We hire out welding machines to pipe and vessel shops, where they get hard use from people new to them.
We need a bench welding lathe: a positioner that turns pipe under an automated TIG torch.

1. Quantity and price: 80 a year, at most €18,000 each. Controller (230 V single phase) and welding source are bought separately.
2. Work: pipe of 6 to 140 mm outside, flanges to 240 mm, lengths to 1,400 mm, 45 kg. The free end has, or is plugged with, a 60° centre hole of 3 to 12 mm.
3. Turning: endless, to 16 rpm, with 100 N m, held if the power fails. Welding speeds are 60 to 300 mm/min.
4. Seams: anywhere from 65 to 1,300 mm from the chuck's face. The torch travels between them under power at about 2 m/min, and stops by itself before it hits anything at either end.
5. Torch: our 35 mm machine torches, 2 kg with hose. They lean 25° each way along the pipe. While welding, the height follows the controller over 65 mm at 20 mm/s. The torch must not drop without power.
6. Current: 200 A, without harm to anything that turns.
7. Argon inside the work too, in bores from 25 mm, up to 500 mm from the chuck.
8. Space: 3 m long, 850 mm deep and 950 mm high, at every setting. M10 bench bolts.
9. Handling: at most 140 kg. Before it is bolted down, it must not tip under 1,000 N on either end.
10. Hirers' own fixtures fit three M10 threads on a 147 mm circle, with a 130 mm register.
11. Spatter and grinding dust are normal. Our depots must be able to change worn parts with hand tools.

The designer's answer:

## What the pipes ask for

The smallest pipe sets the top speed: 300 mm/min on 6 mm is 300/(π × 6) = 16 rpm. A 240 mm flange at 60 mm/min needs 0.08 rpm. Work of 45 kg, 120 mm off centre, asks 45 × 9.81 × 0.12 = 53 N m, so the 100 N m rating governs.

The torch tip must stand 3 to 120 mm from the axis. That 117 mm is more than the powered height stroke need cover, so a slower setting slide carries it.

## Where the bed goes

| Choice | Taken | Loses, and why |
|---|---|---|
| Bed | One beam behind the work | Beam under the work: the axis rises from 195 to at least 80 + 200 + 120 = 400 mm, and the top from 842 to 1,047 mm |
| Beam | Aluminium box | Steel box 200 x 150 x 6: about 62 kg against 35, which takes the machine to about 166 kg |
| Spindle motor | Beside the spindle, geared | In line: it closes the hole that the purge gas needs |
| Carriage drive | Ball screw, coupled directly | Toothed belt: a 100 mm turn means 20 rpm, so a reducer too |
| Cross and height setting | Hand screws | Two more servo axes: against the price |

Behind the work, the rails also lie out of falling spatter, and loading is from the front.

The beam is 150 x 200 mm and 2,000 mm long. Its front wall is 12 mm, for the rail threads. With the tailstock run right out, 480 mm past the far foot, 450 N bends it by 450 × 480² × 1,637/(3 × 69,000 × 3.8 × 10⁷) = 0.02 mm. Half the work's weight, 380 mm in front of the beam's middle, twists it by another 0.02 mm at the centre. An open section would lose that torsional stiffness.

The feet stand at 243 and 1,400 mm from the headstock's back. An outrigger reaches 77 mm behind it, against tipping to that side.

## A spindle with a hole through it

The spindle has a 25 mm bore and two 32009 taper roller bearings, back to back. With 450 N at the chuck's face, 109 mm beyond the front bearing's middle, and 42 mm between the bearings, the front one takes 450 × 151/42 = 1.6 kN, of about 80 kN static. A ground spacer sets the preload.

The headstock's main plate, 25 mm thick, has a pocket 15 mm deep between spindle and beam, which saves 1 kg. The same 450 N puts 450 × 116/173 = 302 N on each of the rims above and below it, and bends them by 302 × 160³/(12 × 69,000 × 29,900) = 0.05 mm. The centre's thrust of 500 N pushes the spindle back further, by about 500 × (240³ − 80³)/(3 × 69,000 × 109,000) = 0.3 mm for the plate alone, which the sprung centre follows. It also tips the wheel toward the pinion, so the backlash is set with this thrust on.

A 200 W servo drives through a 45:1 planetary reducer and an 18:72 gear pair, 180:1 in all:

- Torque: 0.64 × 180 × 0.9 = 104 N m. Speed: 3,000/180 = 16.7 rpm.
- The pinion loads the reducer's shaft with 1,480 N rated and 2,960 N peak, the amplifier being limited to 50 N m at the reducer. Its bearings take 3,200 N.
- The motor's brake holds 0.64 × 180 = 115 N m.

Two jack screws shift the reducer's bracket to set the backlash.

## Getting 200 A out of it

Current must not cross the bearings. A brass collector is clamped to the spindle, and two 25 mm brushes press on it: 200 A over 9.8 cm² is 20 A/cm². Brushes and return stud sit in laminate, so the housing is no way back. The tailstock's tip sits in a laminate cup and the purge lance in an acetal bush for the same reason.

## Following the seam

**Carriage.** Four wiper-sealed size 15 blocks carry it. A 16 x 5 ball screw turns at 400 rpm for 2 m/min. With a root of about 13.5 mm and 1,633 mm free length it whirls near 15.1 × 10⁷ × 13.5/1,633² = 760 rpm. The 400 W servo gives 2π × 1.27 × 0.9/0.005 = 1,400 N, far more than sliding needs, so a limit locked into the carriage's amplifier lowers it for the sake of hands. The least force that still moves the carriage has to be measured for it, and checked against what a hand bears.

**Stops.** Switches stand 10 mm before rubber buffers at both ends. A third switch sees the tailstock wherever it is clamped: it trips at 9 mm, and the buffer meets at 6 mm. Stopping from 33 mm/s within 3 mm needs only 33²/(2 × 3) = 180 mm/s².

**Setting slides.** The height slide has 200 mm. The cross slide has 100 mm, to set the torch off the pipe's top. Both use Tr12 x 2 screws, which lock themselves. A split clamp gives 30° of tilt each way.

**Arc slide.** A stepper on a 10 x 2 screw gives 2π × 0.4 × 0.3/0.002 = 377 N at 20 mm/s, against under 50 N of weight. The screw locks itself, so the torch stays up. A ball screw would need a brake.

## Holding the far end

The tailstock runs on the carriage's rails. A thrust of 500 N, 295 mm in front of them, becomes 500 × 295/68 = 2.2 kN on each of two lower blocks, of 17 kN static. A bought clamping element holds 1,200 N. The live centre is sprung and yields 1.6 mm at 800 N as the work grows. Set to 500 N it has 0.6 mm left, which 1,400 mm of stainless pipe takes up when 0.6/(1,400 × 17 × 10⁻⁶) = 25 K warmer; beyond that the handwheel must be eased.

## Made eighty at a time

No casting pattern is needed; the beam's die serves 160 m a year.

| Pieces | Material | Process and what it asks |
|---|---|---|
| Feet, outrigger, pads | S235 | Sawn tube and laser-cut plate, welded |
| Beam, post | 6063 | Extruded; 0.5 mm stock on the beam's front and top, milled so that rails and screw lie parallel |
| Plates, blocks, slides | 6061 | Milled from plate or bar |
| Spindle, bearing seat, faceplate, barrel, quill | C45 | Turned; fits ground where they matter |
| Wheel; pinion | C45; 42CrMo4 | Hobbed, hardened, bore ground |
| Collector, brush holders, stud, lance nipple | Brass | Turned |
| Insulators, torch clamp, tip cup | Phenolic laminate | Milled or turned |
| Covers, boxes, sheet brackets | DC01 | Laser-cut, folded |
| Lance; its bush | 304; acetal | Sawn and threaded; turned |
| Centre tip; barrel cap | O1; bronze | Turned; the tip is hardened and ground |

Bought: motors, reducer, bearings, rails, screws, chuck, live centre, torch, switches, valve and flowmeters.

## Leads that move

Torch lead, gas hose and signal cables run in a two-lane chain behind the beam. It bends upright and, with its tray, takes 113 mm of depth; lying on its side it would take at least 186. Motor and switch cables lead to three differently keyed sockets, so a hirer can't swap them.

## Building and repairing

The base is welded first, then the beam and the headstock's main plate go on. The spindle is built as a cartridge at the press and screwed in. Wheel, collector and locknut follow, then the inner wall with drive and brushes. Rails, carriage, slides and tailstock come next, cables last.

To change a brush, draw out the lance, unplug the motor, take the return cable off its stud and remove the rear panel. Each brush comes out with its insulator, on two M5 screws. That is depot work, not a hirer's.

## Check against the brief

The model that follows still lacks the chuck's guard, covers for its screws and the switches on tilt and trim. It can't be released before it has them, its price is costed and the buyer has answered the question on leaning seams.

| Need | Verdict |
|---|---|
| Price | Not costed, which must be done before release; hand slides, sawn-tube base and the absence of castings serve it |
| Pipe 6 to 140 mm | Met: the chuck's short jaws take 4 to 160, turned end for end for small pipe. At 140 their slides reach 131 mm from the axis, and the near foot's top lies 195 − 60 = 135 mm below it; that leaves room up to about 148 |
| Flange 240 mm; length 1,400 mm | Met: 270 over the feet; about 1,550. Centre holes of 3 to 12 mm: met, the tip's 60° cone runs from 1 to 14 mm |
| 45 kg | Met by the loads above |
| 16 rpm, 100 N m, held | Speed and holding met: 16.7 rpm, brake 115 N m. Torque not shown: 104 N m assumes an efficiency of 0.9, and 100/115 = 0.87 is needed with seals and preload; to be measured, and a stronger motor taken if it falls short. Evenness at 0.08 rpm to be tested |
| Seams 65 to 1,300 mm | Met with the torch upright: 58 to 1,450. At a lean of 25°, even with the hand trim and the quill right out: missed below about 155 with the tip away from the chuck, and within about 110 of the work's free end with the tip toward the chuck. Question to the buyer: so near an end, may the tip point only toward that end? |
| 2 m/min, stops itself | Speed met. Stop met by layout for an upright torch with its hand trim centred, its distance to be tested; trimmed more than 4 mm toward the chuck, the torch can meet the jaws. Missed for a leaning one: at 25° the tip stands about 303 × sin 25° = 128 mm to one side, where the switches don't guard it. Switches on tilt and trim must bar powered travel unless the torch is upright and centred, which costs a resetting at each move; their places and the way of their cables have to be worked out |
| Torch: fit, lean, stroke, speed, no drop | Met upright: 35 mm clamp, 30°, 71 mm between the switches, 20 mm/s, self-locking. The slide leans with the torch, so at 25° stroke and speed are just missed: 71 × cos 25° = 64 mm of height, at 18 mm/s. The switches must leave 72 mm of travel, and the stepper drive 22.1 mm/s |
| 200 A | Met: brushes rated 300 A together |
| Argon to 500 mm, bores from 25 mm | Met: 570 mm, with a 16 mm lance |
| 3,000 x 850 x 950 mm | Depth and height met: 730 and 842. Length met while welding: about 2,830 with the tailstock right out, the lance set for the nearest seam and its hose. Drawn right out whole before the tailstock is run in, the lance would take about 3,190. So it is made in two lengths of 430, screwed together on a flush brass nipple and drawn out singly: 3,190 − 430 = 2,760. The bush's thumb screw holds the front one while the rear one is unscrewed |
| M10 bench bolts | Met: 11 mm holes |
| 140 kg | Not assured: estimated at about 138.5 with its cables, which leaves 1.5 for the guard, the screws' covers and the switches; to be weighed with them. Each kilogram taken off the headstock costs the far end about 20 N against tipping |
| Tipping, 1,000 N | Near end met: on the headstock's front corner, 1,000 N acts 163 mm outside the line from outrigger to near foot, so 163 N m, against over 600 from the machine's weight. Far end estimated at 1,160 N; to be tested |
| Fixture face | Met: the faceplate has three M10 on 147 mm and a 130 mm register |
| Dust, spatter, hand tools | Sealed blocks and covered arc slide; dust life to be tested. The ball screw and setting screws lie bare: covers for them aren't in the model yet. Hand tools: met. Pressed bearings, seals and bushes would need a press, so depots get these ready pressed into their pieces, like the spindle's cartridge, to screw in; that stock is to be costed |

Weak spots, of which I accept all but the first:

- The jaws pass 3 mm beside the near foot and, on 140 mm pipe, 38 mm above the bench; their slides pass 4 mm over the foot, and meet it if the chuck is opened past about 148 mm. Long jaws would come within 3 mm of the bench, so the chuck has only short ones. Hands and tools must stay away. A fixed guard must close the gap between chuck, foot and bench; its room beside flanges and the opened jaws has to be worked out.
- The tailstock keeps the upright torch 62 mm from the work's free end with the quill in, and 12 mm with it right out. A hand trim on the torch's holder brings it up to 35 mm closer.
- Seams beyond 570 mm rely on filling the plugged pipe with argon. A lance for 1,300 mm would need two more screwed lengths, to be taken off again for near seams, and would sag onto the turning wall of narrow pipes; the brief asks for 500 mm.

design.py (build123d, millimetres) builds the pieces and their assembly, and ends with product, the parts list, where each made piece names the folder of its shop programs. Its other words: bodies: what moves as one, the first standing still; joins: how the copies of a body hold; joints: a tree, each at 0 in the pose drawn; stops: copies that meet at the end of a range; couples: gears, screws, belts and cables; cables: drawn only; order: each copy with the way it comes from, and how far; show: about six seconds of the product at work; in_place: wound, tied or threaded where it sits; yearly: how many are made in a year; spec: the ratings, loads, sizes and flows of such a product; aside: pushed off its place meanwhile; drives: what moves each axis; tools: tool points with their payload; unit: two parts of one bought reducer or screw. Part 1 of 5:

FILE: design.py
"""Bench welding lathe: a headstock, a TIG torch carriage and a tailstock, all hung from one rear beam.

Sizes are in the machine's own axes: x along the spindle from the headstock's back, y from the spindle toward the beam, z up from the bench.
STAND turns these a quarter turn into the room's.
Plates lie flat in their own frame, turned pieces stand on their own z axis; AT_... says where each one sits.
"""

import math
from functools import cache

from build123d import *


# ---------------------------------------------------------------- sizes

LEAD_IN = 0.5  # chamfer on seats, spigots and shaft ends
SLIP = 0.02  # play of pilots; also the grip of a pressed dowel
REAMED = 0.03  # play of a dowel in the piece that comes off; grip of pressed rods and bushes
END_PLAY = 0.1  # of the hand screws, set with their knobs
PRESS, LIGHT_PRESS = 0.02, 0.01  # grip of bearing rings, and of miniature ones
RUN = 0.04  # play of running fits
SHEET, SHEET_R = 2, 3  # covers and brackets: thickness, inner bend radius
THIN, THIN_R = 1.5, 1.5  # junction box and dust cover
SLIT = 2  # saw cut of the split clamps
AXIS_Z = 195

# Base
TUBE, TUBE_WALL, TUBE_R = 60, 3, 6
FOOT_X = (243, 1400)
FOOT_FRONT, FOOT_LENGTH, FOOT_MITRE = -162, 700, 35
ANCHOR_D, ANCHOR_INSET = 11, 20  # for M10 bench bolts
OUTRIGGER_Y, OUTRIGGER_LENGTH = 238, 290
PAD_W, PAD_T = 110, 20  # pads under the beam

# Beam, post and rails
BEAM_Y, BEAM_DEPTH, BEAM_HEIGHT, BEAM_LENGTH, BEAM_R = 305, 150, 200, 2000, 12
BEAM_FRONT, BEAM_DECK, BEAM_REAR, BEAM_CORNER = 12, 10, 5, 16  # walls and corner webs
BEAM_STOCK = 0.5  # milled off the front and the top, so that the rails and the ball screw lie parallel
BEAM_Z = TUBE + PAD_T + BEAM_HEIGHT / 2
BEAM_TOP = BEAM_Z + BEAM_HEIGHT / 2
BEAM_MID = BEAM_Y + BEAM_DEPTH / 2
END_T = 12
POST_W, POST_D, POST_H, POST_Y, POST_WALL = 40, 100, 287, 370, 6
POST_GAP = 3  # over the bench, so that the machine stands on its feet alone
SLOT_PITCH, SLOT_MOUTH, SLOT_LIP, SLOT_W, SLOT_DEPTH = 20, 8, 3, 13, 7
RAIL, RAIL_PITCH, RAIL_GRIP = 15, 60, 9.7  # size 15 profile rail, ISO 12090
GUIDE_H, BLOCK_W, BLOCK_L, BLOCK_HOLES, BLOCK_THREAD = 28, 34, 61.4, 26, 5
RAIL_X, RAIL_LENGTH, RAIL_SPREAD = 200, 1780, 132
RAIL_SUNK, RAIL_ROOM = 2, 1  # each rail lies in a groove, against its lower flank
RAIL_Y = BEAM_Y + RAIL_SUNK
BLOCK_Y = RAIL_Y - GUIDE_H
PLATE_T = 15

# Headstock
HEAD_LENGTH, HEAD_FRONT, HEAD_HEIGHT = 162, -155, 200
HEAD_HALF = HEAD_HEIGHT / 2 - SHEET
MAIN_T, WALL_X, WALL_T, ROOT_DEPTH = 25, 42, 12, 50
MAIN_X, ROOT_X = HEAD_LENGTH - MAIN_T, WALL_X + WALL_T
POCKET_Y, POCKET_H, POCKET_DEPTH = (80, 240), 150, 15  # in the main plate's inner face, to save weight
ROOT_LENGTH = MAIN_X - ROOT_X
WALL_RELIEF = 0.5  # main plate and inner wall end short of the beam, on which the root block alone seats
COVER_RETURN, PANEL_GAP = 20, 0.5  # the underside is a plate of its own
OPENING_D, OPENING_END = 70, 136
PILLAR_D, PILLAR_SPOTS = 20, [(-120, 70), (-120, -70)]
PANEL_SPOTS = [(u, v) for u in (-138, 240) for v in (-84, 84)]
SEAT_X, SEAT_D, SEAT_FLANGE_D, SEAT_FLANGE_T, SEAT_PCD = 96, 95, 130, 14, 112
TAPER_ID, TAPER_OD, TAPER_W = 45, 75, 20  # 32009, ISO 355
SEAL_ID, SEAL_OD, SEAL_W = 55, 80, 8  # DIN 3760
SEAT_END = HEAD_LENGTH + SEAT_FLANGE_T
CONE_SLIP, CONE_SPACER_D = 0.01, 54  # the rear cone slides on; the spacer between the cones is ground to give the preload
SPINDLE_X, SPINDLE_BORE, SPINDLE_ANGLE = 56, 25, 62.5
LOCK_THREAD, LOCK_PITCH, LOCKNUT_D, LOCKNUT_T = 40, 1.5, 58, 12
WHEEL_X, WHEEL_W, WHEEL_BORE = 72, 22, 42
KEY_W, KEY_H, KEY_L, KEY_SUNK = 12, 8, 20, 5  # DIN 6885 B: square ends, so that its whole length bears
MODULE, WHEEL_TEETH, PINION_TEETH, BACKLASH = 2, 72, 18, 0.08
MOTOR_Y = MODULE * (WHEEL_TEETH + PINION_TEETH) / 2
PINION_X, PINION_W, PINION_KEY = 70, 24, 5
NOSE_X, NOSE_D, NOSE_T, NOSE_PILOT, NOSE_PCD = 190, 110, 12, 55, 85
FACEPLATE_D, FACEPLATE_T, REGISTER_D, REGISTER_T = 215, 12, 130, 3
CHUCK_X, CHUCK_D, CHUCK_T, CHUCK_PCD = NOSE_X + FACEPLATE_T, 175, 64, 147  # 3 x M10 on 147, register 130
# Two-piece jaws. The short top jaws take 4 to 160, with their pointed ends turned inward for small pipe; the near foot leaves room up to 148.
GRIP_D, JAW_REACH, JAW_W, JAW_RISE = 130, 152, 26, 10
MASTER_JAW, SCROLL_PITCH, JAW_SCREW_R = (40, 125), 10, (80, 105)  # its inner end and the screws
SERVO, SERVO_PILOT, SERVO_PCD, SERVO_SHAFT, SERVO_FLANGE = 60, 50, 70, 14, 8  # 60 mm servo flange
SPINDLE_SERVO_L, CARRIAGE_SERVO_L = 110, 207
REDUCER_L, REDUCER_D, REDUCER_NOSE, REDUCER_RATIO = 80, 70, 30, 45  # size 70 planetary reducer
REDUCER_PILOT, REDUCER_PCD, REDUCER_SHAFT, REDUCER_COLLAR = 52, 62, 16, 20
DRIVE_W, DRIVE_H, DRIVE_T, DRIVE_SHIFT = 80, 104, 8, 3
ADJUSTER_W, ADJUSTER_L, ADJUSTER_T, ADJUSTER_GAP, ADJUSTER_V, JACK_Z = 16, 34, 14, 4, 34, 4.5
COLLECTOR_X, COLLECTOR_OD, COLLECTOR_T = 64, 128, 5  # its track stands clear of the greased wheel
COLLECTOR_HUB_D, COLLECTOR_HUB_T = 80, 4
BRUSH_D, BRUSH_L, BRUSH_TRACK = 25, 22, 50  # two bear 300 A at 31 A/cm2
PIGTAIL_STUD, PIGTAIL_HEAD = 16, 8  # the M6 terminal that is crimped on each pigtail
SPRING_WIRE, SPRING_OD, SPRING_FREE, SPRING_FITTED, SPRING_COILS = 1.4, 22, 30, 16, 4  # 13 N on each brush
HOLDER_X, HOLDER_D, HOLDER_FLANGE = 20, 30, 34
INSULATOR_L, INSULATOR_W, INSULATOR_T = 66, 42, 15
STUD_SPOT, LUG_T = (190, -30), 2
BRUSH_SPOTS = [(0, BRUSH_TRACK), (0, -BRUSH_TRACK)]
LANCE_X, LANCE_LENGTH, LANCE_D, LANCE_WALL = -300, 860, 16, 2
LANCE_JOINT, NIPPLE_D, NIPPLE_L, NIPPLE_BORE = LANCE_X + LANCE_LENGTH / 2, 14, 28, 8  # two like lengths on a nipple M14 x 1
LANCE_BUSH_D, LANCE_BUSH_T, LANCE_SEAT, LANCE_PCD = 50, 14, 30, 40
LANCE_NOSE_D, LANCE_NOSE_L, LANCE_GUIDE_L, LANCE_LOCK_X = 30, 44, 55, -9  # the lance's lock, outside the panel
DIFFUSER_L, DIFFUSER_PORT, DIFFUSER_SEAT = 20, 10, 13  # on the lance's end
LANCE_RANGE = (-600, 132.5)  # whole and right out of its bush, with the tailstock run in, and in to the end of this work

# Work: a polished vessel with a flange
WORK_D, WORK_END, WORK_FLANGE_X, WORK_FLANGE_D, SEAMS = 116, 725, 325, 192, (575, 665)

# Carriage drive
SCREW_Z, BALL_SCREW_D, BALL_LEAD = 330, 16, 5
MOUNT_X, MOUNT_L, MOUNT_WALL, MOUNT_NECK, MOUNT_BOSS_W = 90, 120, 12, 88, 44
MOUNT_TOP, MOUNT_SIDE, MOUNT_FLOOR, TROUGH_W = 25, -5, -22, 40
FLUTE_D, FLUTE_DEPTH = 24, 2  # down each side of the motor bracket
THRUST_ID, THRUST_OD, THRUST_W = 12, 28, 8  # 7001, a pair
THRUST_X = MOUNT_X + MOUNT_L - 3 * THRUST_W
CAP_W, CAP_T, CAP_GAP = 42, 6, 0.2  # the gap lets the cap squeeze the outer rings
END_BLOCK_X, END_BLOCK_T, END_BLOCK_W = 1836, 20, 34
FLOAT_ID, FLOAT_OD, FLOAT_W, FLOAT_ROOM = 10, 26, 8, 2  # 6000, free to slide so far each way as beam and screw grow
CLIP_GROOVE, CLIP_D, CLIP_T = 7, 14, 0.9  # DIN 6799
COUPLING_X, COUPLING_D, COUPLING_L, HUB_SLIT = 108, 32, 44, 1
BUFFER_V, BUFFER_L, OVERRUN = -32, 20, 10  # buffers
STOP_L, STOP_H, STOP_DEPTH = 50, 48, 47  # block of the left buffer, between the rails
SWITCH_GAP = 1  # half the switches' sensing distance; their nuts set it
SWITCH_X, SWITCH_Y, SWITCH_TOP, SWITCH_L, SHELF_Z = (408, 1830), 462, 344, 45, 320
SWITCH_FOOT_Y, SWITCH_RISER_Y, SWITCH_BRACKET_W = 412, 447, 60

# Carriage
TORCH_X = 665
CARRIAGE_W, CARRIAGE_BOTTOM, CARRIAGE_TOP, BLOCK_SPREAD = 136, 92, 395, 68
NUT_BLOCK_U, NUT_BLOCK_T, NUT_BLOCK_BACK, NUT_BLOCK_BOTTOM = 15, 50, 435, 290
BALL_NUT_D, BALL_NUT_FLANGE, BALL_NUT_PCD = 28, 10, 38  # DIN 69051
BALL_NUT_PLAY = 0.5  # in its block: the nut finds the screw's line on a traverse, and is then tightened
FLAG_U, FLAG_L = 84, 30  # the flag for the limit switches stands so far right of the torch, which thus comes up to the jaws
CARRIAGE_RANGE = (SWITCH_X[0] - TORCH_X - FLAG_U, SWITCH_X[1] - TORCH_X - FLAG_U - FLAG_L)
NUT_BLOCK_END = TORCH_X + NUT_BLOCK_U + NUT_BLOCK_T / 2
BUFFER_POST_L = END_BLOCK_X - BUFFER_L - OVERRUN - CARRIAGE_RANGE[1] - NUT_BLOCK_END

# Between carriage and tailstock, wherever that is clamped: a switch trips when their plates are 9 apart, a buffer meets at 6
TAIL_TRIP, TAIL_BUFFER_OUT, TAIL_BUFFER_V, TAIL_NOTCH_W = 9, 6, -30, 24
SENSOR_U, SENSOR_L, SENSOR_W, SENSOR_T, SENSOR_GAP = 55, 40, 26, 12, 2
TAIL_FLAG_W, TAIL_FLAG_FOOT = 24, 38

# Cross slide and hand slide: u across, v toward the crank, w from the fixed base to the moving plate
SLIDE_W, SLIDE_T, SLIDE_RAILS, SLIDE_SCREW_W = 90, 12, 64, 14
LEAD_D, LEAD, JOURNAL_D = 12, 2, 8  # Tr12 x 2
LEAD_NUT_W, LEAD_NUT_L, LEAD_NUT_H = 28, 30, 26
SLIDE_END_T = 14
BUSH_OD, BUSH_L, BUSH_FLANGE_D, BUSH_FLANGE_T = 12, 6, 16, 2  # their flanges take the screw's thrust
FLAT_DEPTH, FLAT_L = 1, 7  # a notch on each hand screw, in which the set screw is caught both ways
LUG_U, LUG_W, LUG_L, LUG_H, LUG_SCREW_U = 59, 18, 34, 44, -3
SADDLE_Y, SADDLE_FRONT, CROSS_LUG_V = 344, 258, -20
RAM_FRONT, RAM_BACK = 243, 460
UPRIGHT_BOTTOM, UPRIGHT_TOP, UPRIGHT_LEFT, LIFT_Z = 405, 505, -53, 468
KNEE_W, KNEE_L, KNEE_H = 44, 45, 26  # knee under the ram
COLUMN_BOTTOM, COLUMN_TOP, LIFT_TRAVEL = 385, 711, 200
CRANK_ARM, CRANK_RISE, CRANK_ANGLE = 75, 14, 180
CRANK_SET, KNOB_SET, HANDWHEEL_SET = CRANK_RISE + 8, 10, 6  # heights of their set screws
CROSS_RANGE = (SADDLE_Y + BLOCK_L / 2 - RAM_BACK, SADDLE_FRONT - RAM_FRONT)
LIFT_UP = LIFT_Z - BLOCK_L / 2 - COLUMN_BOTTOM
LIFT_RANGE = (LIFT_UP - LIFT_TRAVEL, LIFT_UP)
COLUMN_Y = RAM_FRONT - PLATE_T - GUIDE_H - SLIDE_T

# Torch tilt
TILT_Z, TILT_T, TILT_R, TILT_TOP, TILT_LUG, TILT_PINCH, TILT_RANGE = 558, 35, 43, 54, 22, -45, 30
SPIGOT_D, SPIGOT_COLLAR_D, SPIGOT_COLLAR_T, SPIGOT_PILOT = 56, 64, 5, 2
TILT_PIN_D, TILT_PIN_R, TILT_SLOT_W, TILT_SLOT_DEPTH = 6, 36, 6.5, 6
TILT_SPACER_L = 20  # brings the lever's handle out past the column and the arc slide

# Arc slide
ARC_W, ARC_DEPTH, ARC_BOTTOM, ARC_TOP = 90, 64, -88, 62
ARC_SIDE, ARC_FLOOR, ARC_SOLE, ARC_ROOF, ARC_CORNER, ARC_SCREW_W = 8, 10, 10, 14, 7, 34
ARC_RAIL_L, ARC_RAIL_PITCH, ARC_GUIDE_H, ARC_BLOCK_HOLES = 125, 25, 13, 20  # size 12 miniature rail
ARC_BEARING_ID, ARC_BEARING_OD, ARC_BEARING_W, ARC_LEAD = 6, 19, 6, 2  # 626; screw 10 x 2
ARC_V, ARC_RANGE, ARC_TRIP = -25, (-30, 45), 2  # a switch trips so far before each end
CARRIER_W, CARRIER_L, CARRIER_T, CARRIER_LEG, CARRIER_H, ARC_NUT_D = 44, 30, 37, 8, 45, 14
STEPPER, STEPPER_L, STEPPER_HOLES, STEPPER_PILOT = 57, 94, 47.14, 38.1  # NEMA 23
SPACER_W, SPACER_T, SPACER_PILOT = 60, 8, 36

# Torch and its holder
BRACKET_W, BRACKET_H, BRACKET_T, EAR_T, EAR_H = 116, 76, 8, 8, 36
ROD_D, ROD_V, ROD_W = 8, (2, -18), 17
ROD_PLAY = 0.1  # round the lower rod, for the pitch of the two; the torch's weight takes it up
TRIM_D, TRIM_LEAD, TRIM_JOURNAL, TRIM_NUT_D, TRIM_W = 8, 1.5, 6, 12, 27  # feed screw Tr8 x 1.5 between the rods
TRIM_V, TRIM_KNOB_SET = sum(ROD_V) / 2, 6
ARM_W, ARM_BOTTOM, ARM_TOP, ARM_T, ARM_GAP = 30, -33, 37, 36, 0.5
TRIM = BRACKET_W / 2 - EAR_T - ARM_W / 2
CLAMP_Z, CLAMP_H, CLAMP_D, CLAMP_LUG_W, CLAMP_LUG_END, CLAMP_PINCH = 525, 28, 54, 30, -43, -34
CLAMP_SEAT = 2  # a step in the arm keeps the clamp from turning
TORCH_D, ARC_GAP, TORCH_NECK_Z, TORCH_TOP = 35, 1.6, 310, 688  # 1 3/8 inch machine torch
SPOUT_Z, SPOUT_L = 660, 40  # where its lead and hose go in
TIP_Z = AXIS_Z + WORK_D / 2 + ARC_GAP

# Tailstock
TAIL_X, TAIL_W, TAIL_TOP = 790, 90, 280
TAIL_WING_TOP = 205  # a wing behind the arm carries a second block on the lower rail
TAIL_ARM_X, TAIL_ARM_T, TAIL_ARM_NOSE, TAIL_ARM_H, TAIL_ARM_ROOT = 778, 50, -45, 64, -60
TAIL_HOLE, TAIL_HOLE_D = (183, -12), 56
BARREL_D, BARREL_BORE, BARREL_L, BARREL_CAP_T, GUIDE_X, QUILL_LOCK_X = 50, 26, 252, 15, 836, 840
QUILL_BORE_L, BARREL_RELIEF, BARREL_REAR, BARREL_REAR_L = 120, 30.5, 31, 12
QUILL_X, QUILL_D, QUILL_L, QUILL_RANGE, DOG_D, KEYWAY_DEPTH = 772, 30, 136, (-45, 5), 5.5, 3
MORSE_D, MORSE_TAPER, MORSE_L, MORSE_CLEAR = 17.78, 0.05, 64, 15  # Morse taper 2, DIN 228: the shank's length, and the bore round its end
EJECT = 3  # the screw's tip meets the shank at the end of the quill's range; wound so much further, it throws the centre out
CENTRE_NOSE_X, CENTRE_NOSE_D, TIP_D, TIP_SHANK = 735, 18, 14, 9
TIP_WALL, TIP_SEAT, TIP_GRIP = 2, 11, 0.05  # a laminate cup insulates the tip, so that no welding current enters the tailstock
QUILL_NUT_D, QUILL_NUT_L, QUILL_NUT_DIMPLE = 20, 24, 1.5
RAIL_CLAMP_L, RAIL_CLAMP_H, RAIL_LEVER_W = 60, 56, 12
ELEMENT_X, ELEMENT_L, ELEMENT_W, ELEMENT_HOLES = 16, 25, 47, 17  # hand clamping element for size 15 rails, behind the clamp's plate
RAIL_STOP_X = 1986
BOND_X, BOND_FLAT = (985, 1300), 1.5  # lugs of the bonding lead
TAIL_RANGE = (0, RAIL_STOP_X - 6.5 - TAIL_X - BLOCK_SPREAD - BLOCK_L / 2)

# Gas panel
GAS_Y, GAS_BOTTOM, GAS_TOP, GAS_W, GAS_FLANGE = 385, 45, 292, 134, 33
METER_U, METER_Z, METER_L, METER_PORTS = (-80, -32), 181, 222, (-96, 74)
METER_W, METER_T, METER_HEAD, METER_SCREW_V = 36, 28, 22, (-70, 35)
VALVE_U, VALVE_Z, VALVE_L, VALVE_PORTS = -118, 215, 130, (-45, 45)
TIE_W, TIE_T, METER_TIE_Z, POST_TIE_Z = 4.8, 1.2, 232, 205  # ties round the flowmeters, and round the servo's cables on the post
METER_SIDES = (METER_U[0] - METER_W / 2, METER_U[1] + METER_W / 2)

# Junction box, hose bracket and cable chain behind the beam
BOX_X, BOX_W, BOX_H, BOX_DEPTH, BOX_ROW = 130, 200, 170, 60 + THIN, 32
LID_SPOTS = [(u, v) for u in (-74, 74) for v in (-68, 68)]  # posts that hold the box to the beam and carry the lid
LID_STUD_SPOT = (-20, -48)
LID_LIP, LID_PLAY, CORNER_GAP = 12, 5, 0.15
GASKET_W, GASKET_T, GASKET_SQUEEZE = 8, 3, 1  # the box's rim bears on the middle of the strip
GLAND_LOW, GLAND_V, GLAND_U, SOCKET_V = (52, 23, -6, -35), (-34, -5, 24, 53), (-30, 0, 30), (-48, 0, 48)
BOARD_W, BOARD_H, BOARD_T, BOARD_R, BOARD_SPOT, BOARD_RISE = 100, 70, 1.6, 3, (0, 10), 8
BOARD_HOLES = [(u, v) for u in (-45, 45) for v in (-30, 30)]
TERMINALS = {  # place on the board, and the way that the wires go in
    "arc low": (-44, -16, (1, 0, 0)), "arc high": (-44, 0, (1, 0, 0)), "tailstock": (-44, 16, (1, 0, 0)),
    "carriage right": (-28, 29, (0, -1, 0)), "carriage left": (0, 29, (0, -1, 0)), "valve": (28, 29, (0, -1, 0)),
    "signals": (44, 10, (-1, 0, 0)), "supply": (44, -12, (-1, 0, 0)),
}
HOSE_W, HOSE_FOOT, HOSE_HIGH, HOSE_HOLE = 62, 34, 58, 46
HOSE_RAM_Y, TORCH_SOCKET_X, TORCH_SOCKET_RISE = 345, 800, 24
CHAIN_X, CHAIN_Y, CHAIN_R, CHAIN_LANE = 1022, 522, 75, 15  # fixed end, middle line, bend; a separator parts it into two lanes
CHAIN_W, CHAIN_H, CHAIN_END_L, CHAIN_WINDOW, CHAIN_HOLES = 80, 36, 36, 26, 68
CHAIN_ARM_T, CHAIN_ARM_W, CHAIN_ARM_FOOT, CHAIN_ARM_FRONT, CHAIN_ARM_Z = 12, 24, 16, 392, (358, 392)
TRAY_X, TRAY_L, TRAY_Z, TRAY_BACK, TRAY_LIP, TRAY_SCREW_Z = 1000, 820, 64, 60, 32, 112
CHAIN_Z = [TRAY_Z + SHEET + CHAIN_H / 2 + k * 2 * CHAIN_R for k in range(2)]
SLEEVE_D, SLEEVE_L = 34, 16  # the grommet's collar, which a tie draws onto the bundle
CLIP_X, CLIP_Z = (480, 880, 1280, 1680), 235  # clips of the far switch's cable
CLIP_W, CLIP_RISE, CLIP_SCREW_V = 12, SWITCH_Y - BEAM_Y - BEAM_DEPTH, -12
CARRIAGE_CLIP_Y, CARRIAGE_CLIP_Z = (286, 420), (305, 378)  # two on the nut block keep the tail switch's cable off rail and ball screw

# Metric fasteners: coarse pitch, clearance hole, counterbore, cap head, hexagon socket
PITCH = {3: 0.5, 4: 0.7, 5: 0.8, 6: 1, 8: 1.25, 10: 1.5}
CLEARANCE = {3: 3.4, 4: 4.5, 5: 5.5, 6: 6.6, 8: 9, 10: 11}
COUNTERBORE = {3: 6.5, 4: 8, 5: 10, 6: 11, 8: 15, 10: 18}
HEAD = {3: 5.5, 4: 7, 5: 8.5, 6: 10, 8: 13, 10: 16}
SOCKET = {3: 2.5, 4: 3, 5: 4, 6: 5, 8: 6, 10: 8}
CAP, BUTTON, SUNK, SET, DOWEL = "ISO4762", "ISO7380", "ISO10642", "ISO4026", "ISO2338"

# ---------------------------------------------------------------- frames

PX, NX, PY, NY, PZ, NZ = (1, 0, 0), (-1, 0, 0), (0, 1, 0), (0, -1, 0), (0, 0, 1), (0, 0, -1)
BASE = (Align.CENTER, Align.CENTER, Align.MIN)
CUT = Mode.SUBTRACT
FLIP = Rot(0, 180, 0)
STAND = Rot(0, 0, 90)


def aim(spot, way):
    """A frame at spot whose z points along way."""
    return Location(Plane(spot, z_dir=way))


def level(x, y, z):
    """A frame with the machine's own axes."""
    return STAND * Pos(x, y, z)


def along(x, y=0, z=AXIS_Z):
    """A frame whose z runs along the spindle, its y up."""
    return STAND * Location(Plane((x, y, z), x_dir=PY, z_dir=PX))


def facing(x, y, z):
    """A frame whose z faces the operator, its y up."""
    return STAND * Location(Plane((x, y, z), x_dir=PX, z_dir=NY))


def behind(x, z):
    """A frame on the beam's rear wall, its y up."""
    return STAND * Location(Plane((x, BEAM_Y + BEAM_DEPTH, z), x_dir=NX, z_dir=PY))


def turning(x):
    """A frame on the spindle, turned with it."""
    return along(x) * Rot(0, 0, SPINDLE_ANGLE)


def on_beam(x, z):
    """A rail's frame on the beam's front, its y along the beam."""
    return STAND * Location(Plane((x, RAIL_Y, z), x_dir=NZ, z_dir=NY))


def grid(us, vs, ws=(0,)):
    return [(u, v, w) for u in us for v in vs for w in ws]


def both(width):
    return (-width / 2, width / 2)


def bolt_circle(d, count, start=45, w=0):
    turns = [math.radians(start + k * 360 / count) for k in range(count)]
    return [(d / 2 * math.cos(a), d / 2 * math.sin(a), w) for a in turns]


def rail_holes(length, pitch=RAIL_PITCH):
    count = int((length - 20) // pitch) + 1
    return [(length - (count - 1) * pitch) / 2 + k * pitch for k in range(count)]


AT_FEET = [level(x, FOOT_FRONT + FOOT_LENGTH / 2, TUBE / 2) for x in FOOT_X]
AT_OUTRIGGER = along(FOOT_X[0] - TUBE / 2 - OUTRIGGER_LENGTH, OUTRIGGER_Y, TUBE / 2)
AT_PADS = [level(x, BEAM_MID, TUBE) for x in FOOT_X]
AT_BEAM = along(END_T, BEAM_MID, BEAM_Z)
AT_BEAM_ENDS = [AT_BEAM * FLIP, AT_BEAM * Pos(0, 0, BEAM_LENGTH)]
AT_POST = level(-POST_W / 2, POST_Y, POST_GAP)
RAIL_Z = [BEAM_Z + v for v in both(RAIL_SPREAD)]
AT_RAILS = [on_beam(RAIL_X, z) for z in RAIL_Z]
AT_CARRIAGE_BLOCKS = [on_beam(TORCH_X + u, z) for u in both(BLOCK_SPREAD) for z in RAIL_Z]
# the lower pair takes the centre's thrust as a couple: 500 N x 295 / 68 = 2.2 kN on each, of 17 kN static
AT_TAIL_BLOCKS = [*(on_beam(TAIL_X, z) for z in RAIL_Z), on_beam(TAIL_X + BLOCK_SPREAD, RAIL_Z[0])]

AT_COVER, AT_WALL, AT_MAIN = along(0), along(WALL_X), along(MAIN_X)
AT_ROOT = along(ROOT_X, BEAM_Y)
AT_BOTTOM = level(0, 0, AXIS_Z - HEAD_HEIGHT / 2)
AT_PILLARS = [along(ROOT_X) * Pos(u, v) for u, v in PILLAR_SPOTS]
AT_SEAT, AT_SPINDLE, AT_WHEEL = along(SEAT_X), turning(SPINDLE_X), turning(WHEEL_X)
AT_TAPERS = [along(SEAT_X + SEAL_W + 1 + TAPER_W) * FLIP, along(SEAT_END - SEAL_W - 1 - TAPER_W)]
AT_COLLECTOR, AT_LOCKNUT = turning(COLLECTOR_X), turning(WHEEL_X - COLLECTOR_HUB_T - LOCKNUT_T)
AT_FACEPLATE, AT_CHUCK = turning(NOSE_X), turning(CHUCK_X)
AT_JAWS = [AT_CHUCK * Rot(0, 0, 120 * k) for k in range(3)]
AT_DRIVE = along(ROOT_X, MOTOR_Y)
AT_SPINDLE_SERVO = AT_DRIVE * Pos(0, 0, -REDUCER_L)
AT_PINION = along(PINION_X, MOTOR_Y)
AT_ADJUSTERS = [AT_DRIVE * Pos(DRIVE_W / 2 + ADJUSTER_GAP + ADJUSTER_W / 2, v) for v in (-ADJUSTER_V, ADJUSTER_V)]
AT_INSULATORS = [along(WALL_X - INSULATOR_T) * Pos(u, v) for u, v in (*BRUSH_SPOTS, STUD_SPOT)]
AT_HOLDERS = [along(HOLDER_X) * Pos(u, v) for u, v in BRUSH_SPOTS]
AT_STUD = along(HOLDER_X + LUG_T) * Pos(*STUD_SPOT)
AT_LANCE_BUSH = along(WALL_X - LANCE_BUSH_T)
AT_LANCES = [along(LANCE_JOINT) * FLIP, along(LANCE_JOINT)]
AT_LANCE_LOCK = along(LANCE_LOCK_X) * aim((0, -LANCE_D / 2, 0), NY)

AT_MOUNT = along(MOUNT_X, BEAM_MID, SCREW_Z)
AT_CAP = AT_MOUNT * Pos(0, 0, MOUNT_L + CAP_GAP)
AT_COUPLING = along(COUPLING_X, BEAM_MID, SCREW_Z)
AT_END_BLOCK = along(END_BLOCK_X, BEAM_MID, SCREW_Z)
AT_THRUSTS = [along(THRUST_X + k * THRUST_W, BEAM_MID, SCREW_Z) for k in range(2)]
AT_FLOAT = AT_END_BLOCK * Pos(0, 0, FLOAT_ROOM)
AT_STOP = facing(TORCH_X + CARRIAGE_RANGE[0] - CARRIAGE_W / 2 - OVERRUN - BUFFER_L - STOP_L / 2, BEAM_Y, BEAM_Z)
STOP_BUFFER = (STOP_L / 2, 0, BEAM_Y - BLOCK_Y + PLATE_T / 2)
TAIL_BUFFER = (BUFFER_L - TAIL_BUFFER_OUT - TAIL_W / 2, TAIL_BUFFER_V, PLATE_T / 2)
AT_BUFFER_POST = AT_END_BLOCK * Pos(0, BUFFER_V, -BUFFER_POST_L)
AT_SWITCH_BRACKETS = [along(x, SWITCH_FOOT_Y, BEAM_TOP) for x in SWITCH_X]
SCREW_RISE = SCREW_Z - BEAM_TOP

AT_CARRIAGE = facing(TORCH_X, BLOCK_Y, BEAM_Z)
AT_NUT_BLOCK = along(TORCH_X + NUT_BLOCK_U - NUT_BLOCK_T / 2, BEAM_MID, SCREW_Z)
AT_FLAG = along(TORCH_X + NUT_BLOCK_U, NUT_BLOCK_BACK, SWITCH_TOP + SWITCH_GAP)
AT_SENSOR = AT_CARRIAGE * Pos(SENSOR_U, 0) * Rot(180, 0, 0)
AT_SADDLE = level(TORCH_X, SADDLE_Y, CARRIAGE_TOP)
CROSS = AT_SADDLE * Pos(0, 0, PLATE_T)
LIFT = facing(TORCH_X, RAM_FRONT - PLATE_T, LIFT_Z)
RAM_V = (RAM_FRONT - SADDLE_Y, RAM_BACK - SADDLE_Y)
COLUMN_V = (COLUMN_BOTTOM - LIFT_Z, COLUMN_TOP - LIFT_Z)
RAM_RAIL_L, COLUMN_RAIL_L = (v1 - v0 - 2 for v0, v1 in (RAM_V, COLUMN_V))
AT_RAM, AT_COLUMN = CROSS * Pos(0, 0, GUIDE_H), LIFT * Pos(0, 0, GUIDE_H)
AT_UPRIGHT = LIFT * Pos(0, 0, -PLATE_T)
AT_KNEE = AT_RAM * Pos(0, RAM_V[0], -KNEE_H)
AT_RAM_RAILS = [AT_RAM * Pos(u, RAM_V[0] + 1) * FLIP for u in both(SLIDE_RAILS)]
AT_COLUMN_RAILS = [AT_COLUMN * Pos(u, COLUMN_V[0] + 1) * FLIP for u in both(SLIDE_RAILS)]
AT_CROSS_BLOCKS = [AT_RAM * Pos(u, 0) * FLIP for u in both(SLIDE_RAILS)]
AT_LIFT_BLOCKS = [AT_COLUMN * Pos(u, 0) * FLIP for u in both(SLIDE_RAILS)]
AT_LOCK_LUGS = [CROSS * Pos(-LUG_U, CROSS_LUG_V) * Rot(0, 0, 180), LIFT * Pos(LUG_U, 0)]
LOCK_W = GUIDE_H + SLIDE_T / 2


def slide_end(slide, v, way):
    """The frame of a slide's end plate: on the lead screw, z pointing out, y away from the moving plate."""
    return slide * Location(Plane((0, v, SLIDE_SCREW_W), x_dir=(way, 0, 0), z_dir=(0, way, 0)))


AT_RAM_END, AT_COLUMN_HEAD, AT_COLUMN_FOOT = slide_end(CROSS, RAM_V[1], 1), slide_end(LIFT, COLUMN_V[1], 1), slide_end(LIFT, COLUMN_V[0], -1)
AT_BUSHES = [*(end * side for end in (AT_RAM_END, AT_COLUMN_HEAD) for side in (Pos(0, 0, 0), Pos(0, 0, SLIDE_END_T) * FLIP)), AT_COLUMN_FOOT]
AT_CRANK = AT_COLUMN_HEAD * Pos(0, 0, SLIDE_END_T + END_PLAY) * Rot(0, 0, CRANK_ANGLE)
AT_CROSS_KNOB = AT_RAM_END * Pos(0, 0, SLIDE_END_T + END_PLAY)

AT_TILT = facing(TORCH_X, COLUMN_Y, TILT_Z)
AT_ARC = AT_TILT * Pos(0, 0, TILT_T + 1)
ARC_POCKET = (ARC_BOTTOM + ARC_SOLE, ARC_TOP - ARC_ROOF)
AT_ARC_RAIL = AT_ARC * Pos(0, (sum(ARC_POCKET) - ARC_RAIL_L) / 2, ARC_FLOOR)
AT_ARC_BLOCK = AT_ARC * Pos(0, ARC_V, ARC_FLOOR)
AT_CARRIER = AT_ARC_BLOCK * Pos(0, 0, ARC_GUIDE_H)
ARC_NUT_W = ARC_SCREW_W - ARC_FLOOR - ARC_GUIDE_H
AT_ARC_COVER = AT_ARC * Pos(0, 0, ARC_DEPTH)
AT_SPACER = AT_ARC * Pos(0, ARC_TOP, ARC_SCREW_W) * Rot(-90, 0, 0)
AT_ARC_SOLE = AT_ARC * Pos(0, ARC_BOTTOM, ARC_SCREW_W) * Rot(-90, 0, 0)
AT_ARC_NUT = AT_CARRIER * Pos(0, -CARRIER_L / 2, ARC_NUT_W) * Rot(-90, 0, 0)
ARC_END = ARC_TOP - ARC_BOTTOM - 15  # top of the arc slide's screw above the housing's sole
AT_ARC_COUPLING = AT_ARC_SOLE * Pos(0, 0, ARC_END - 11) * Rot(0, 0, 180)
AT_STEPPER = AT_SPACER * Pos(0, 0, SPACER_T) * FLIP
ARC_SWITCH_V = (ARC_V + ARC_RANGE[0] - CARRIER_L / 2 + ARC_TRIP, ARC_V + ARC_RANGE[1] + CARRIER_L / 2 - ARC_TRIP)
AT_ARC_SWITCHES = [AT_ARC * aim((CARRIER_W / 2 + SWITCH_GAP, v, ARC_SCREW_W + 6), NX) for v in ARC_SWITCH_V]
AT_ROD_BRACKET = AT_CARRIER * Pos(0, 0, CARRIER_H)
AT_TORCH_ARM = AT_ROD_BRACKET * Pos(0, 0, BRACKET_T + ARM_GAP)
ARM_ROD_W = ROD_W - BRACKET_T - ARM_GAP
ARM_TRIM_W = TRIM_W - BRACKET_T - ARM_GAP
AT_TRIM_SCREW = AT_ROD_BRACKET * Location(Plane((BRACKET_W / 2 - EAR_T, TRIM_V, TRIM_W), x_dir=PZ, z_dir=PX))
AT_TRIM_KNOB = AT_TRIM_SCREW * Pos(0, 0, EAR_T + END_PLAY)
CLAMP_NECK = (STAND.inverse() * AT_TORCH_ARM).position.Y - ARM_T + CLAMP_SEAT
CLAMP_V = CLAMP_Z - TILT_Z - ARC_V
AT_TORCH_CLAMP = level(TORCH_X, 0, CLAMP_Z)
AT_TORCH = level(TORCH_X, 0, TORCH_NECK_Z)

AT_TAIL = facing(TAIL_X, BLOCK_Y, BEAM_Z)
AT_TAIL_ARM = AT_BARREL = along(TAIL_ARM_X)
AT_BARREL_CAP = along(TAIL_ARM_X + BARREL_L)
AT_HANDWHEEL = AT_BARREL_CAP * Pos(0, 0, BARREL_CAP_T + END_PLAY)
AT_QUILL = along(QUILL_X)
AT_RAIL_CLAMP = facing(TAIL_X + TAIL_W / 2, BLOCK_Y, RAIL_Z[1])
AT_ELEMENT = on_beam(TAIL_X + TAIL_W / 2 + ELEMENT_X, RAIL_Z[1])
AT_TAIL_FLAG = AT_TAIL * Location(Plane((-TAIL_W / 2, 0, 0), x_dir=PX, z_dir=PY))
AT_BUFFERS = [AT_STOP * aim(STOP_BUFFER, PX), AT_BUFFER_POST * FLIP, AT_TAIL * aim(TAIL_BUFFER, NX)]

AT_GAS = level(-POST_W, GAS_Y, 0)
AT_METERS = [facing(-POST_W + u, GAS_Y, METER_Z) for u in METER_U]
AT_TIE_BLOCK = level(-(POST_W + SLOT_PITCH) / 2, POST_Y - POST_D / 2, POST_TIE_Z)
AT_VALVE = facing(-POST_W + VALVE_U, GAS_Y, VALVE_Z)
AT_BOX = behind(BOX_X, BEAM_Z)
AT_LID = AT_BOX * Pos(0, 0, BOX_DEPTH)
AT_BOARD = AT_BOX * Pos(*BOARD_SPOT, BOARD_RISE)
BOX_GLANDS = [
    *(aim((u, -BOX_H / 2, BOX_ROW), NY) for u in GLAND_LOW),
    *(aim((-BOX_W / 2, v, BOX_ROW), NX) for v in GLAND_V),
    *(aim((u, BOX_H / 2, BOX_ROW), PY) for u in GLAND_U),
]
BOX_SOCKETS = [aim((BOX_W / 2, v, BOX_ROW), PX) for v in SOCKET_V]  # they face out past the beam's left end
SOCKET_NAMES = ("Power socket", "Encoder socket", "Controller socket")
AT_HOSE_BRACKET = along(TORCH_X, HOSE_RAM_Y, AT_RAM.position.Z + SLIDE_T)
AT_TRAY = along(TRAY_X, BEAM_Y + BEAM_DEPTH, TRAY_Z)
AT_CHAIN_ARM = along(NUT_BLOCK_END, CHAIN_Y, CHAIN_Z[1] + CHAIN_H / 2)
CHAIN_END_X = (CHAIN_X, NUT_BLOCK_END + CHAIN_ARM_T / 2)
AT_CHAIN_ENDS = [along(x, CHAIN_Y, z) for x, z in zip(CHAIN_END_X, CHAIN_Z)]
AT_TORCH_SOCKET = behind(TORCH_SOCKET_X, BEAM_Z - 50)
AT_TORCH_PLUG = AT_TORCH_SOCKET * aim((-8, 0, TORCH_SOCKET_RISE), NX)
AT_GROMMET = AT_HOSE_BRACKET * aim((0, HOSE_HIGH, 0), PX)
AT_CLIPS = [behind(x, CLIP_Z) for x in CLIP_X]
AT_CARRIAGE_CLIPS = [STAND * Location(Plane((NUT_BLOCK_END - NUT_BLOCK_T, y, z), x_dir=way, z_dir=NX)) for y, z, way in zip(CARRIAGE_CLIP_Y, CARRIAGE_CLIP_Z, (NZ, NY))]
AT_LID_STUD = AT_LID * Pos(*LID_STUD_SPOT, THIN) * Rot(180, 0, 0)
AT_EARTH_TAGS = [AT_BOX * Pos(-10, -45, THIN), AT_LID_STUD * Pos(0, 0, THIN)]
AT_BOND_LUGS = [level(BOND_X[0], 0, AXIS_Z + BARREL_D / 2 - BOND_FLAT) * Rot(0, 0, 90), level(BOND_X[1], BEAM_MID, BEAM_Z - BEAM_HEIGHT / 2) * FLIP]

# ---------------------------------------------------------------- fastenings


class Row:
    """Like fasteners between two pieces. Each place lies on the joint face with its z toward the head; grip is what stands above that face."""

    every = []

    def __init__(self, name, frames, spots, out, d, length, grip, kind=CAP):
        self.name, self.d, self.length, self.grip, self.kind = name, d, length, grip, kind
        self.places = [frame * aim(spot, out) for frame in frames for spot in spots]
        Row.every.append(self)

    def seen_from(self, at):
        return [at.inverse() * place for place in self.places]

    def copies(self):
        rise = self.grip - self.length * (self.kind == DOWEL)
        return [place * Pos(0, 0, rise) * make_fastener(self.kind, self.d, self.length) for place in self.places]

    def names(self):
        return [f"{self.name}-{k + 1}" for k in range(len(self.places))]

    def standard(self):
        return f"{self.kind} {'' if self.kind == DOWEL else 'M'}{self.d}x{self.length}"


BLOCK_SPOTS = grid(both(BLOCK_HOLES), both(BLOCK_HOLES), [GUIDE_H])
BLOCK_GRIP = 10

PAD_SCREWS = Row("Pad screw", AT_PADS, grid(both(88), both(70), [PAD_T]), NZ, 8, 30, PAD_T)
BEAM_END_SPOTS = grid(both(BEAM_DEPTH - 2 * BEAM_R), both(BEAM_HEIGHT - 2 * BEAM_R))
LEFT_END_SCREWS = Row("Left end screw", AT_BEAM_ENDS[:1], BEAM_END_SPOTS, PZ, 6, 20, 5)
RIGHT_END_SCREWS = Row("Right end screw", AT_BEAM_ENDS[1:], BEAM_END_SPOTS, PZ, 6, 20, 5)
POST_SCREWS = Row("Post screw", [level(0, POST_Y, BEAM_Z)], grid([0], [0], (-70, 0, 70)), NX, 6, 50, POST_W)
RAIL_SCREWS = Row("Rail screw", AT_RAILS, grid([0], rail_holes(RAIL_LENGTH)), PZ, 4, 20, RAIL_GRIP)
RAIL_STOP = Row("Rail stop", [facing(RAIL_STOP_X, BEAM_Y, RAIL_Z[0] + 16)], [(0, 0, 0)], PZ, 8, 12, 0)

ROOT_V = [BEAM_Z - AXIS_Z + v for v in both(90)]
ROOT_BOLTS = Row("Root bolt", [AT_ROOT], grid([0], ROOT_V, (18, ROOT_LENGTH - 18)), NX, 8, 55, 41)
ROOT_DOWELS = Row("Root dowel", [AT_ROOT], grid([0], ROOT_V, [ROOT_LENGTH / 2]), NX, 8, 24, 12, DOWEL)
ROOT_SIDE_SPOTS, ROOT_DOWEL_SPOTS = grid([-ROOT_DEPTH / 2], (-82, 0, 82)), grid([-ROOT_DEPTH / 2], (-30, 56))
MAIN_FACE, WALL_FACE = AT_ROOT * Pos(0, 0, ROOT_LENGTH), AT_ROOT
MAIN_SCREWS = Row("Main plate screw", [MAIN_FACE], ROOT_SIDE_SPOTS + [(u - BEAM_Y, v, 0) for u, v in PILLAR_SPOTS], PZ, 8, 30, 16)
MAIN_DOWELS = Row("Main plate dowel", [MAIN_FACE], ROOT_DOWEL_SPOTS, PZ, 8, 24, 12, DOWEL)
WALL_SCREWS = Row("Wall screw", [WALL_FACE], ROOT_SIDE_SPOTS + [(u - BEAM_Y, v, 0) for u, v in PILLAR_SPOTS], NZ, 8, 25, WALL_T)
WALL_DOWELS = Row("Wall dowel", [WALL_FACE], ROOT_DOWEL_SPOTS, NZ, 8, 24, 12, DOWEL)
SEAT_SCREWS = Row("Seat screw", [along(HEAD_LENGTH)], bolt_circle(SEAT_PCD, 6, 0), NZ, 6, 35, MAIN_T)
LOCKNUT_SCREW = Row("Locknut set screw", [AT_LOCKNUT * Rot(0, 0, 45)], [(LOCK_THREAD / 2, 0, 4.5)], PX, 4, 8, 8, SET)
FACEPLATE_SCREWS = Row("Faceplate screw", [AT_FACEPLATE], bolt_circle(NOSE_PCD, 6, 30), PZ, 8, 16, 6)
CHUCK_SCREWS = Row("Chuck screw", [AT_CHUCK], bolt_circle(CHUCK_PCD, 3, 60), PZ, 10, 65, 53.5)
JAW_SCREWS = Row("Jaw screw", AT_JAWS, grid(JAW_SCREW_R, [0], [CHUCK_T + JAW_RISE]), PZ, 8, 30, 17)
DRIVE_SCREWS = Row("Drive bracket screw", [AT_DRIVE], grid(both(56), both(84)), NZ, 6, 20, WALL_T)
REDUCER_SCREWS = Row("Reducer screw", [AT_DRIVE], bolt_circle(REDUCER_PCD, 4), PZ, 5, 16, DRIVE_T)
SPINDLE_SERVO_SCREWS = Row("Spindle servo screw", [AT_SPINDLE_SERVO], bolt_circle(SERVO_PCD, 4), NZ, 5, 16, SERVO_FLANGE)
REDUCER_HUB_SCREW = Row("Reducer hub screw", [AT_SPINDLE_SERVO], [(11, HUB_SLIT / 2, 20)], PY, 3, 10, 2)
PINION_SCREW = Row("Pinion screw", [AT_PINION], [(0, 0, PINION_W - 1)], PZ, 5, 12, 3)
ADJUSTER_SCREWS = Row("Adjusting block screw", AT_ADJUSTERS, grid([0], both(22)), PZ, 5, 25, ADJUSTER_T)
JACK_SCREWS = Row("Jack screw", AT_ADJUSTERS, [(-ADJUSTER_W / 2 - ADJUSTER_GAP, 0, JACK_Z)], PX, 5, 25, 25, SET)
INSULATOR_SCREWS = Row("Insulator screw", AT_INSULATORS, grid(both(52), [0], [INSULATOR_T]), NZ, 5, 25, INSULATOR_T)
LANCE_BUSH_SCREWS = Row("Lance bush screw", [AT_WALL], bolt_circle(LANCE_PCD, 4), NZ, 4, 25, LANCE_BUSH_T)
COVER_X = (WALL_X + WALL_T / 2, HEAD_LENGTH - 11)
COVER_FRONT_SCREWS = Row("Cover front screw", [AT_COVER], grid([HEAD_FRONT + SHEET], both(172), COVER_X[1:]), NX, 4, 10, SHEET, BUTTON)
COVER_TOP_SCREWS = Row("Cover top screw", [AT_COVER], grid([262], [HEAD_HALF], COVER_X), PY, 4, 10, SHEET, BUTTON)
BOTTOM_SCREWS = Row("Bottom plate screw", [AT_COVER], grid((-95, 165), [-HEAD_HALF], COVER_X), NY, 4, 10, SHEET, BUTTON)
PANEL_SCREWS = Row("Panel screw", [along(SHEET)], [(u, v, 0) for u, v in PANEL_SPOTS], NZ, 5, 10, SHEET, BUTTON)

MOUNT_SCREWS = Row("Motor bracket screw", [AT_MOUNT], grid(both(24), [-SCREW_RISE], (28, 72)), PY, 6, 30, 21)
MOUNT_DOWELS = Row("Motor bracket dowel", [AT_MOUNT], grid([0], [-SCREW_RISE], (39, 61)), PY, 6, 20, 10, DOWEL)
CARRIAGE_SERVO_SCREWS = Row("Carriage servo screw", [AT_MOUNT], bolt_circle(SERVO_PCD, 4), NZ, 5, 16, SERVO_FLANGE)
COUPLING_SCREWS = Row("Coupling screw", [AT_COUPLING], grid([11.5], [HUB_SLIT / 2], (6.5, COUPLING_L - 6.5)), PY, 3, 10, 3)
CAP_SCREWS = Row("Bearing cap screw", [AT_CAP], grid(both(30), both(30)), PZ, 4, 16, CAP_T)
SCREW_LOCK = Row("Screw locknut set screw", AT_THRUSTS[:1], [(0, THRUST_ID / 2, -11.5)], PY, 3, 4, 4, SET)
STOP_SCREWS = Row("Stop block screw", [AT_STOP], grid([10], both(26)), PZ, 8, 40, 29)
END_BLOCK_SCREWS = Row("End block screw", [AT_END_BLOCK], grid(both(48), [-SCREW_RISE], [END_BLOCK_T / 2]), PY, 6, 40, 30)
SWITCH_BRACKET_SCREWS = Row("Switch bracket screw", AT_SWITCH_BRACKETS, grid([13], [0], both(30)), PY, 5, 10, SHEET, BUTTON)

CARRIAGE_BLOCK_SCREWS = Row("Carriage block screw", AT_CARRIAGE_BLOCKS, BLOCK_SPOTS, PZ, 4, 14, BLOCK_GRIP)
NUT_BLOCK_SCREWS = Row("Nut block screw", [AT_CARRIAGE], grid([NUT_BLOCK_U], [z - BEAM_Z for z in (306, 338, 370)]), PZ, 6, 20, 8)
BALL_NUT_SCREWS = Row("Ball nut screw", [AT_NUT_BLOCK], bolt_circle(BALL_NUT_PCD, 4), NZ, 5, 20, BALL_NUT_FLANGE)
FLAG_SCREWS = Row("Flag screw", [AT_FLAG], grid([0], [-16], both(30)), PX, 5, 10, SHEET, BUTTON)
SENSOR_SCREWS = Row("Tail switch screw", [AT_SENSOR], grid([6 + SENSOR_W / 2 - SENSOR_L], both(16)), PZ, 3, 16, SENSOR_T - 3)
CHAIN_ARM_SCREWS = Row("Chain arm screw", [along(NUT_BLOCK_END, CHAIN_ARM_FRONT, sum(CHAIN_ARM_Z) / 2)], grid((10, 32), [0]), PZ, 6, 25, CHAIN_ARM_T)
SADDLE_SPOTS = grid(both(110), [BLOCK_Y - PLATE_T / 2 - SADDLE_Y]) + grid([NUT_BLOCK_U], (-46, 72))
SADDLE_SCREWS = Row("Saddle screw", [AT_SADDLE], SADDLE_SPOTS, PZ, 6, 20, 8)
SADDLE_DOWELS = Row("Saddle dowel", [AT_SADDLE], grid([NUT_BLOCK_U], (-28, 52)), PZ, 6, 20, 10, DOWEL)
LEAD_NUT_SPOTS = grid(both(18), both(20))
CROSS_BLOCK_SCREWS = Row("Cross block screw", AT_CROSS_BLOCKS, BLOCK_SPOTS, PZ, 4, 14, BLOCK_GRIP)
CROSS_NUT_SCREWS = Row("Cross nut screw", [CROSS], LEAD_NUT_SPOTS, NZ, 4, 16, BLOCK_GRIP)
CROSS_LUG_SCREWS = Row("Cross lug screw", AT_LOCK_LUGS[:1], grid([LUG_SCREW_U], both(20)), NZ, 6, 20, 8)
RAM_RAIL_SCREWS = Row("Ram rail screw", AT_RAM_RAILS, grid([0], rail_holes(RAM_RAIL_L)), PZ, 4, 20, RAIL_GRIP)
KNEE_SCREWS = Row("Knee screw", [AT_KNEE], grid(both(24), [34], [KNEE_H]), PZ, 6, 20, 5)
UPRIGHT_SPOTS = grid(both(36), [RAM_V[0]], [GUIDE_H + SLIDE_T / 2]) + grid(both(24), [RAM_V[0]], [10])
UPRIGHT_SCREWS = Row("Upright screw", [CROSS], UPRIGHT_SPOTS, NY, 5, 20, 9)
SLIDE_END_SPOTS = grid(both(36), [SLIDE_SCREW_W - LOCK_W])
RAM_END_SCREWS = Row("Ram end screw", [AT_RAM_END], SLIDE_END_SPOTS, PZ, 5, 25, SLIDE_END_T)
LIFT_BLOCK_SCREWS = Row("Lift block screw", AT_LIFT_BLOCKS, BLOCK_SPOTS, PZ, 4, 14, BLOCK_GRIP)
LIFT_NUT_SCREWS = Row("Lift nut screw", [LIFT], LEAD_NUT_SPOTS, NZ, 4, 16, BLOCK_GRIP)

LIFT_LUG_SCREWS = Row("Lift lug screw", AT_LOCK_LUGS[1:], grid([LUG_SCREW_U], both(20)), NZ, 6, 20, 8)
COLUMN_RAIL_SCREWS = Row("Column rail screw", AT_COLUMN_RAILS, grid([0], rail_holes(COLUMN_RAIL_L)), PZ, 4, 20, RAIL_GRIP)
COLUMN_HEAD_SCREWS = Row("Column head screw", [AT_COLUMN_HEAD], SLIDE_END_SPOTS, PZ, 5, 25, SLIDE_END_T)
COLUMN_FOOT_SCREWS = Row("Column foot screw", [AT_COLUMN_FOOT], SLIDE_END_SPOTS, PZ, 5, 25, SLIDE_END_T)
LIFT_STOP = Row("Lift stop", [AT_COLUMN], [(0, LEAD_NUT_L / 2 - LIFT_RANGE[0] + HEAD[6] / 2, 0)], NZ, 6, 10, 0)
CRANK_SCREW = Row("Crank set screw", [AT_CRANK], [(FLAT_DEPTH - JOURNAL_D / 2, 0, CRANK_SET)], NX, 5, 8, 8, SET)
KNOB_SCREW = Row("Knob set screw", [AT_CROSS_KNOB], [(FLAT_DEPTH - JOURNAL_D / 2, 0, KNOB_SET)], NX, 5, 8, 8, SET)

TILT_SCREWS = Row("Tilt block screw", [AT_TILT], [(-34, 45, 0), (0, 45, 0), (34, 45, 0)], PZ, 6, 35, 24)
SPIGOT_SCREWS = Row("Spigot screw", [AT_ARC], grid(both(38), both(16), [SPIGOT_PILOT]), PZ, 5, 20, ARC_FLOOR - SPIGOT_PILOT)
TILT_PIN = Row("Tilt stop pin", [AT_ARC], [(TILT_PIN_R, 0, 0)], NZ, TILT_PIN_D, 14, 6, DOWEL)
ARC_RAIL_SCREWS = Row("Arc rail screw", [AT_ARC_RAIL], grid([0], rail_holes(ARC_RAIL_L, ARC_RAIL_PITCH)), PZ, 3, 10, 3.5)
CARRIER_SCREWS = Row("Carrier screw", [AT_CARRIER], grid(both(ARC_BLOCK_HOLES), both(ARC_BLOCK_HOLES)), PZ, 3, 25, 22)
ARC_NUT_SCREWS = Row("Arc nut screw", [AT_ARC_NUT], grid(both(30), [0]), NZ, 3, 10, 4)
ARC_COUPLING_SCREWS = Row("Arc coupling screw", [AT_ARC_COUPLING], grid([6.3], [HUB_SLIT / 2], (3.8, 21.2)), PY, 3, 8, 2.5)
RETAINER_SCREWS = Row("Retainer screw", [AT_ARC_SOLE], grid(both(32), [0]), NZ, 4, 10, SHEET, BUTTON)
STEPPER_SCREWS = Row("Stepper screw", [AT_SPACER], grid(both(STEPPER_HOLES), both(STEPPER_HOLES)), PZ, 4, 20, SPACER_T + 5)
DUST_SCREWS = Row("Dust cover screw", [AT_ARC_COVER], grid(both(ARC_W - 10), (ARC_BOTTOM + 5.5, ARC_TOP - 5.5)), PZ, 3, 8, THIN, BUTTON)
ROD_BRACKET_SCREWS = Row("Rod bracket screw", [AT_ROD_BRACKET], grid(both(CARRIER_W - CARRIER_LEG), both(18)), PZ, 4, 12, 3.5)
ROD_SCREWS = Row("Rod set screw", [AT_ROD_BRACKET], grid(both(BRACKET_W - EAR_T), ROD_V, [ROD_W + ROD_D / 2]), PZ, 4, 12, 12, SET)
TRIM_KNOB_SCREW = Row("Trim knob set screw", [AT_TRIM_KNOB], [(TRIM_JOURNAL / 2 - FLAT_DEPTH, 0, TRIM_KNOB_SET)], PX, 4, 6, 6, SET)
CLAMP_SCREWS = Row("Torch clamp screw", [AT_TORCH_CLAMP], grid(both(16), [CLAMP_NECK], [CLAMP_H - 7]), PY, 4, 40, 26)

TAIL_BLOCK_SCREWS = Row("Tail block screw", AT_TAIL_BLOCKS, BLOCK_SPOTS, PZ, 4, 14, BLOCK_GRIP)
TAIL_ARM_SCREWS = Row("Tail arm screw", [AT_TAIL_ARM], grid([BLOCK_Y - PLATE_T], (-45, 15), (13, 37)), PX, 8, 30, PLATE_T)
TAIL_ARM_DOWELS = Row("Tail arm dowel", [AT_TAIL_ARM], grid([BLOCK_Y - PLATE_T], (-28, -2), [TAIL_ARM_T / 2]), PX, 6, 20, 10, DOWEL)
BARREL_SCREWS = Row("Barrel pinch screw", [AT_TAIL_ARM], grid([-35], [-SLIT / 2], (13, 37)), PY, 6, 40, 26)
BARREL_CAP_SCREWS = Row("Barrel cap screw", [AT_BARREL_CAP], bolt_circle(39, 3, 90), PZ, 4, 20, 10)
QUILL_NUT_SCREW = Row("Quill nut set screw", [AT_QUILL], [(QUILL_NUT_D / 2 - QUILL_NUT_DIMPLE, 0, QUILL_L - QUILL_NUT_L / 2)], PX, 4, 6, 6, SET)
HANDWHEEL_SCREW = Row("Handwheel set screw", [AT_HANDWHEEL], [(0, 5 - FLAT_DEPTH, HANDWHEEL_SET)], PY, 5, 8, 8, SET)
RAIL_CLAMP_SCREWS = Row("Rail clamp screw", [AT_RAIL_CLAMP], grid([0], both(40), [PLATE_T / 2]), PX, 5, 50, 40)
ELEMENT_SPOTS = grid(both(ELEMENT_HOLES), both(ELEMENT_HOLES), [GUIDE_H])
ELEMENT_SCREWS = Row("Clamping element screw", [AT_ELEMENT], ELEMENT_SPOTS, PZ, 4, 14, BLOCK_GRIP)
TAIL_FLAG_SCREWS = Row("Tail flag screw", [AT_TAIL_FLAG], grid((17, 30), [0], [0]), PY, 4, 8, SHEET, BUTTON)
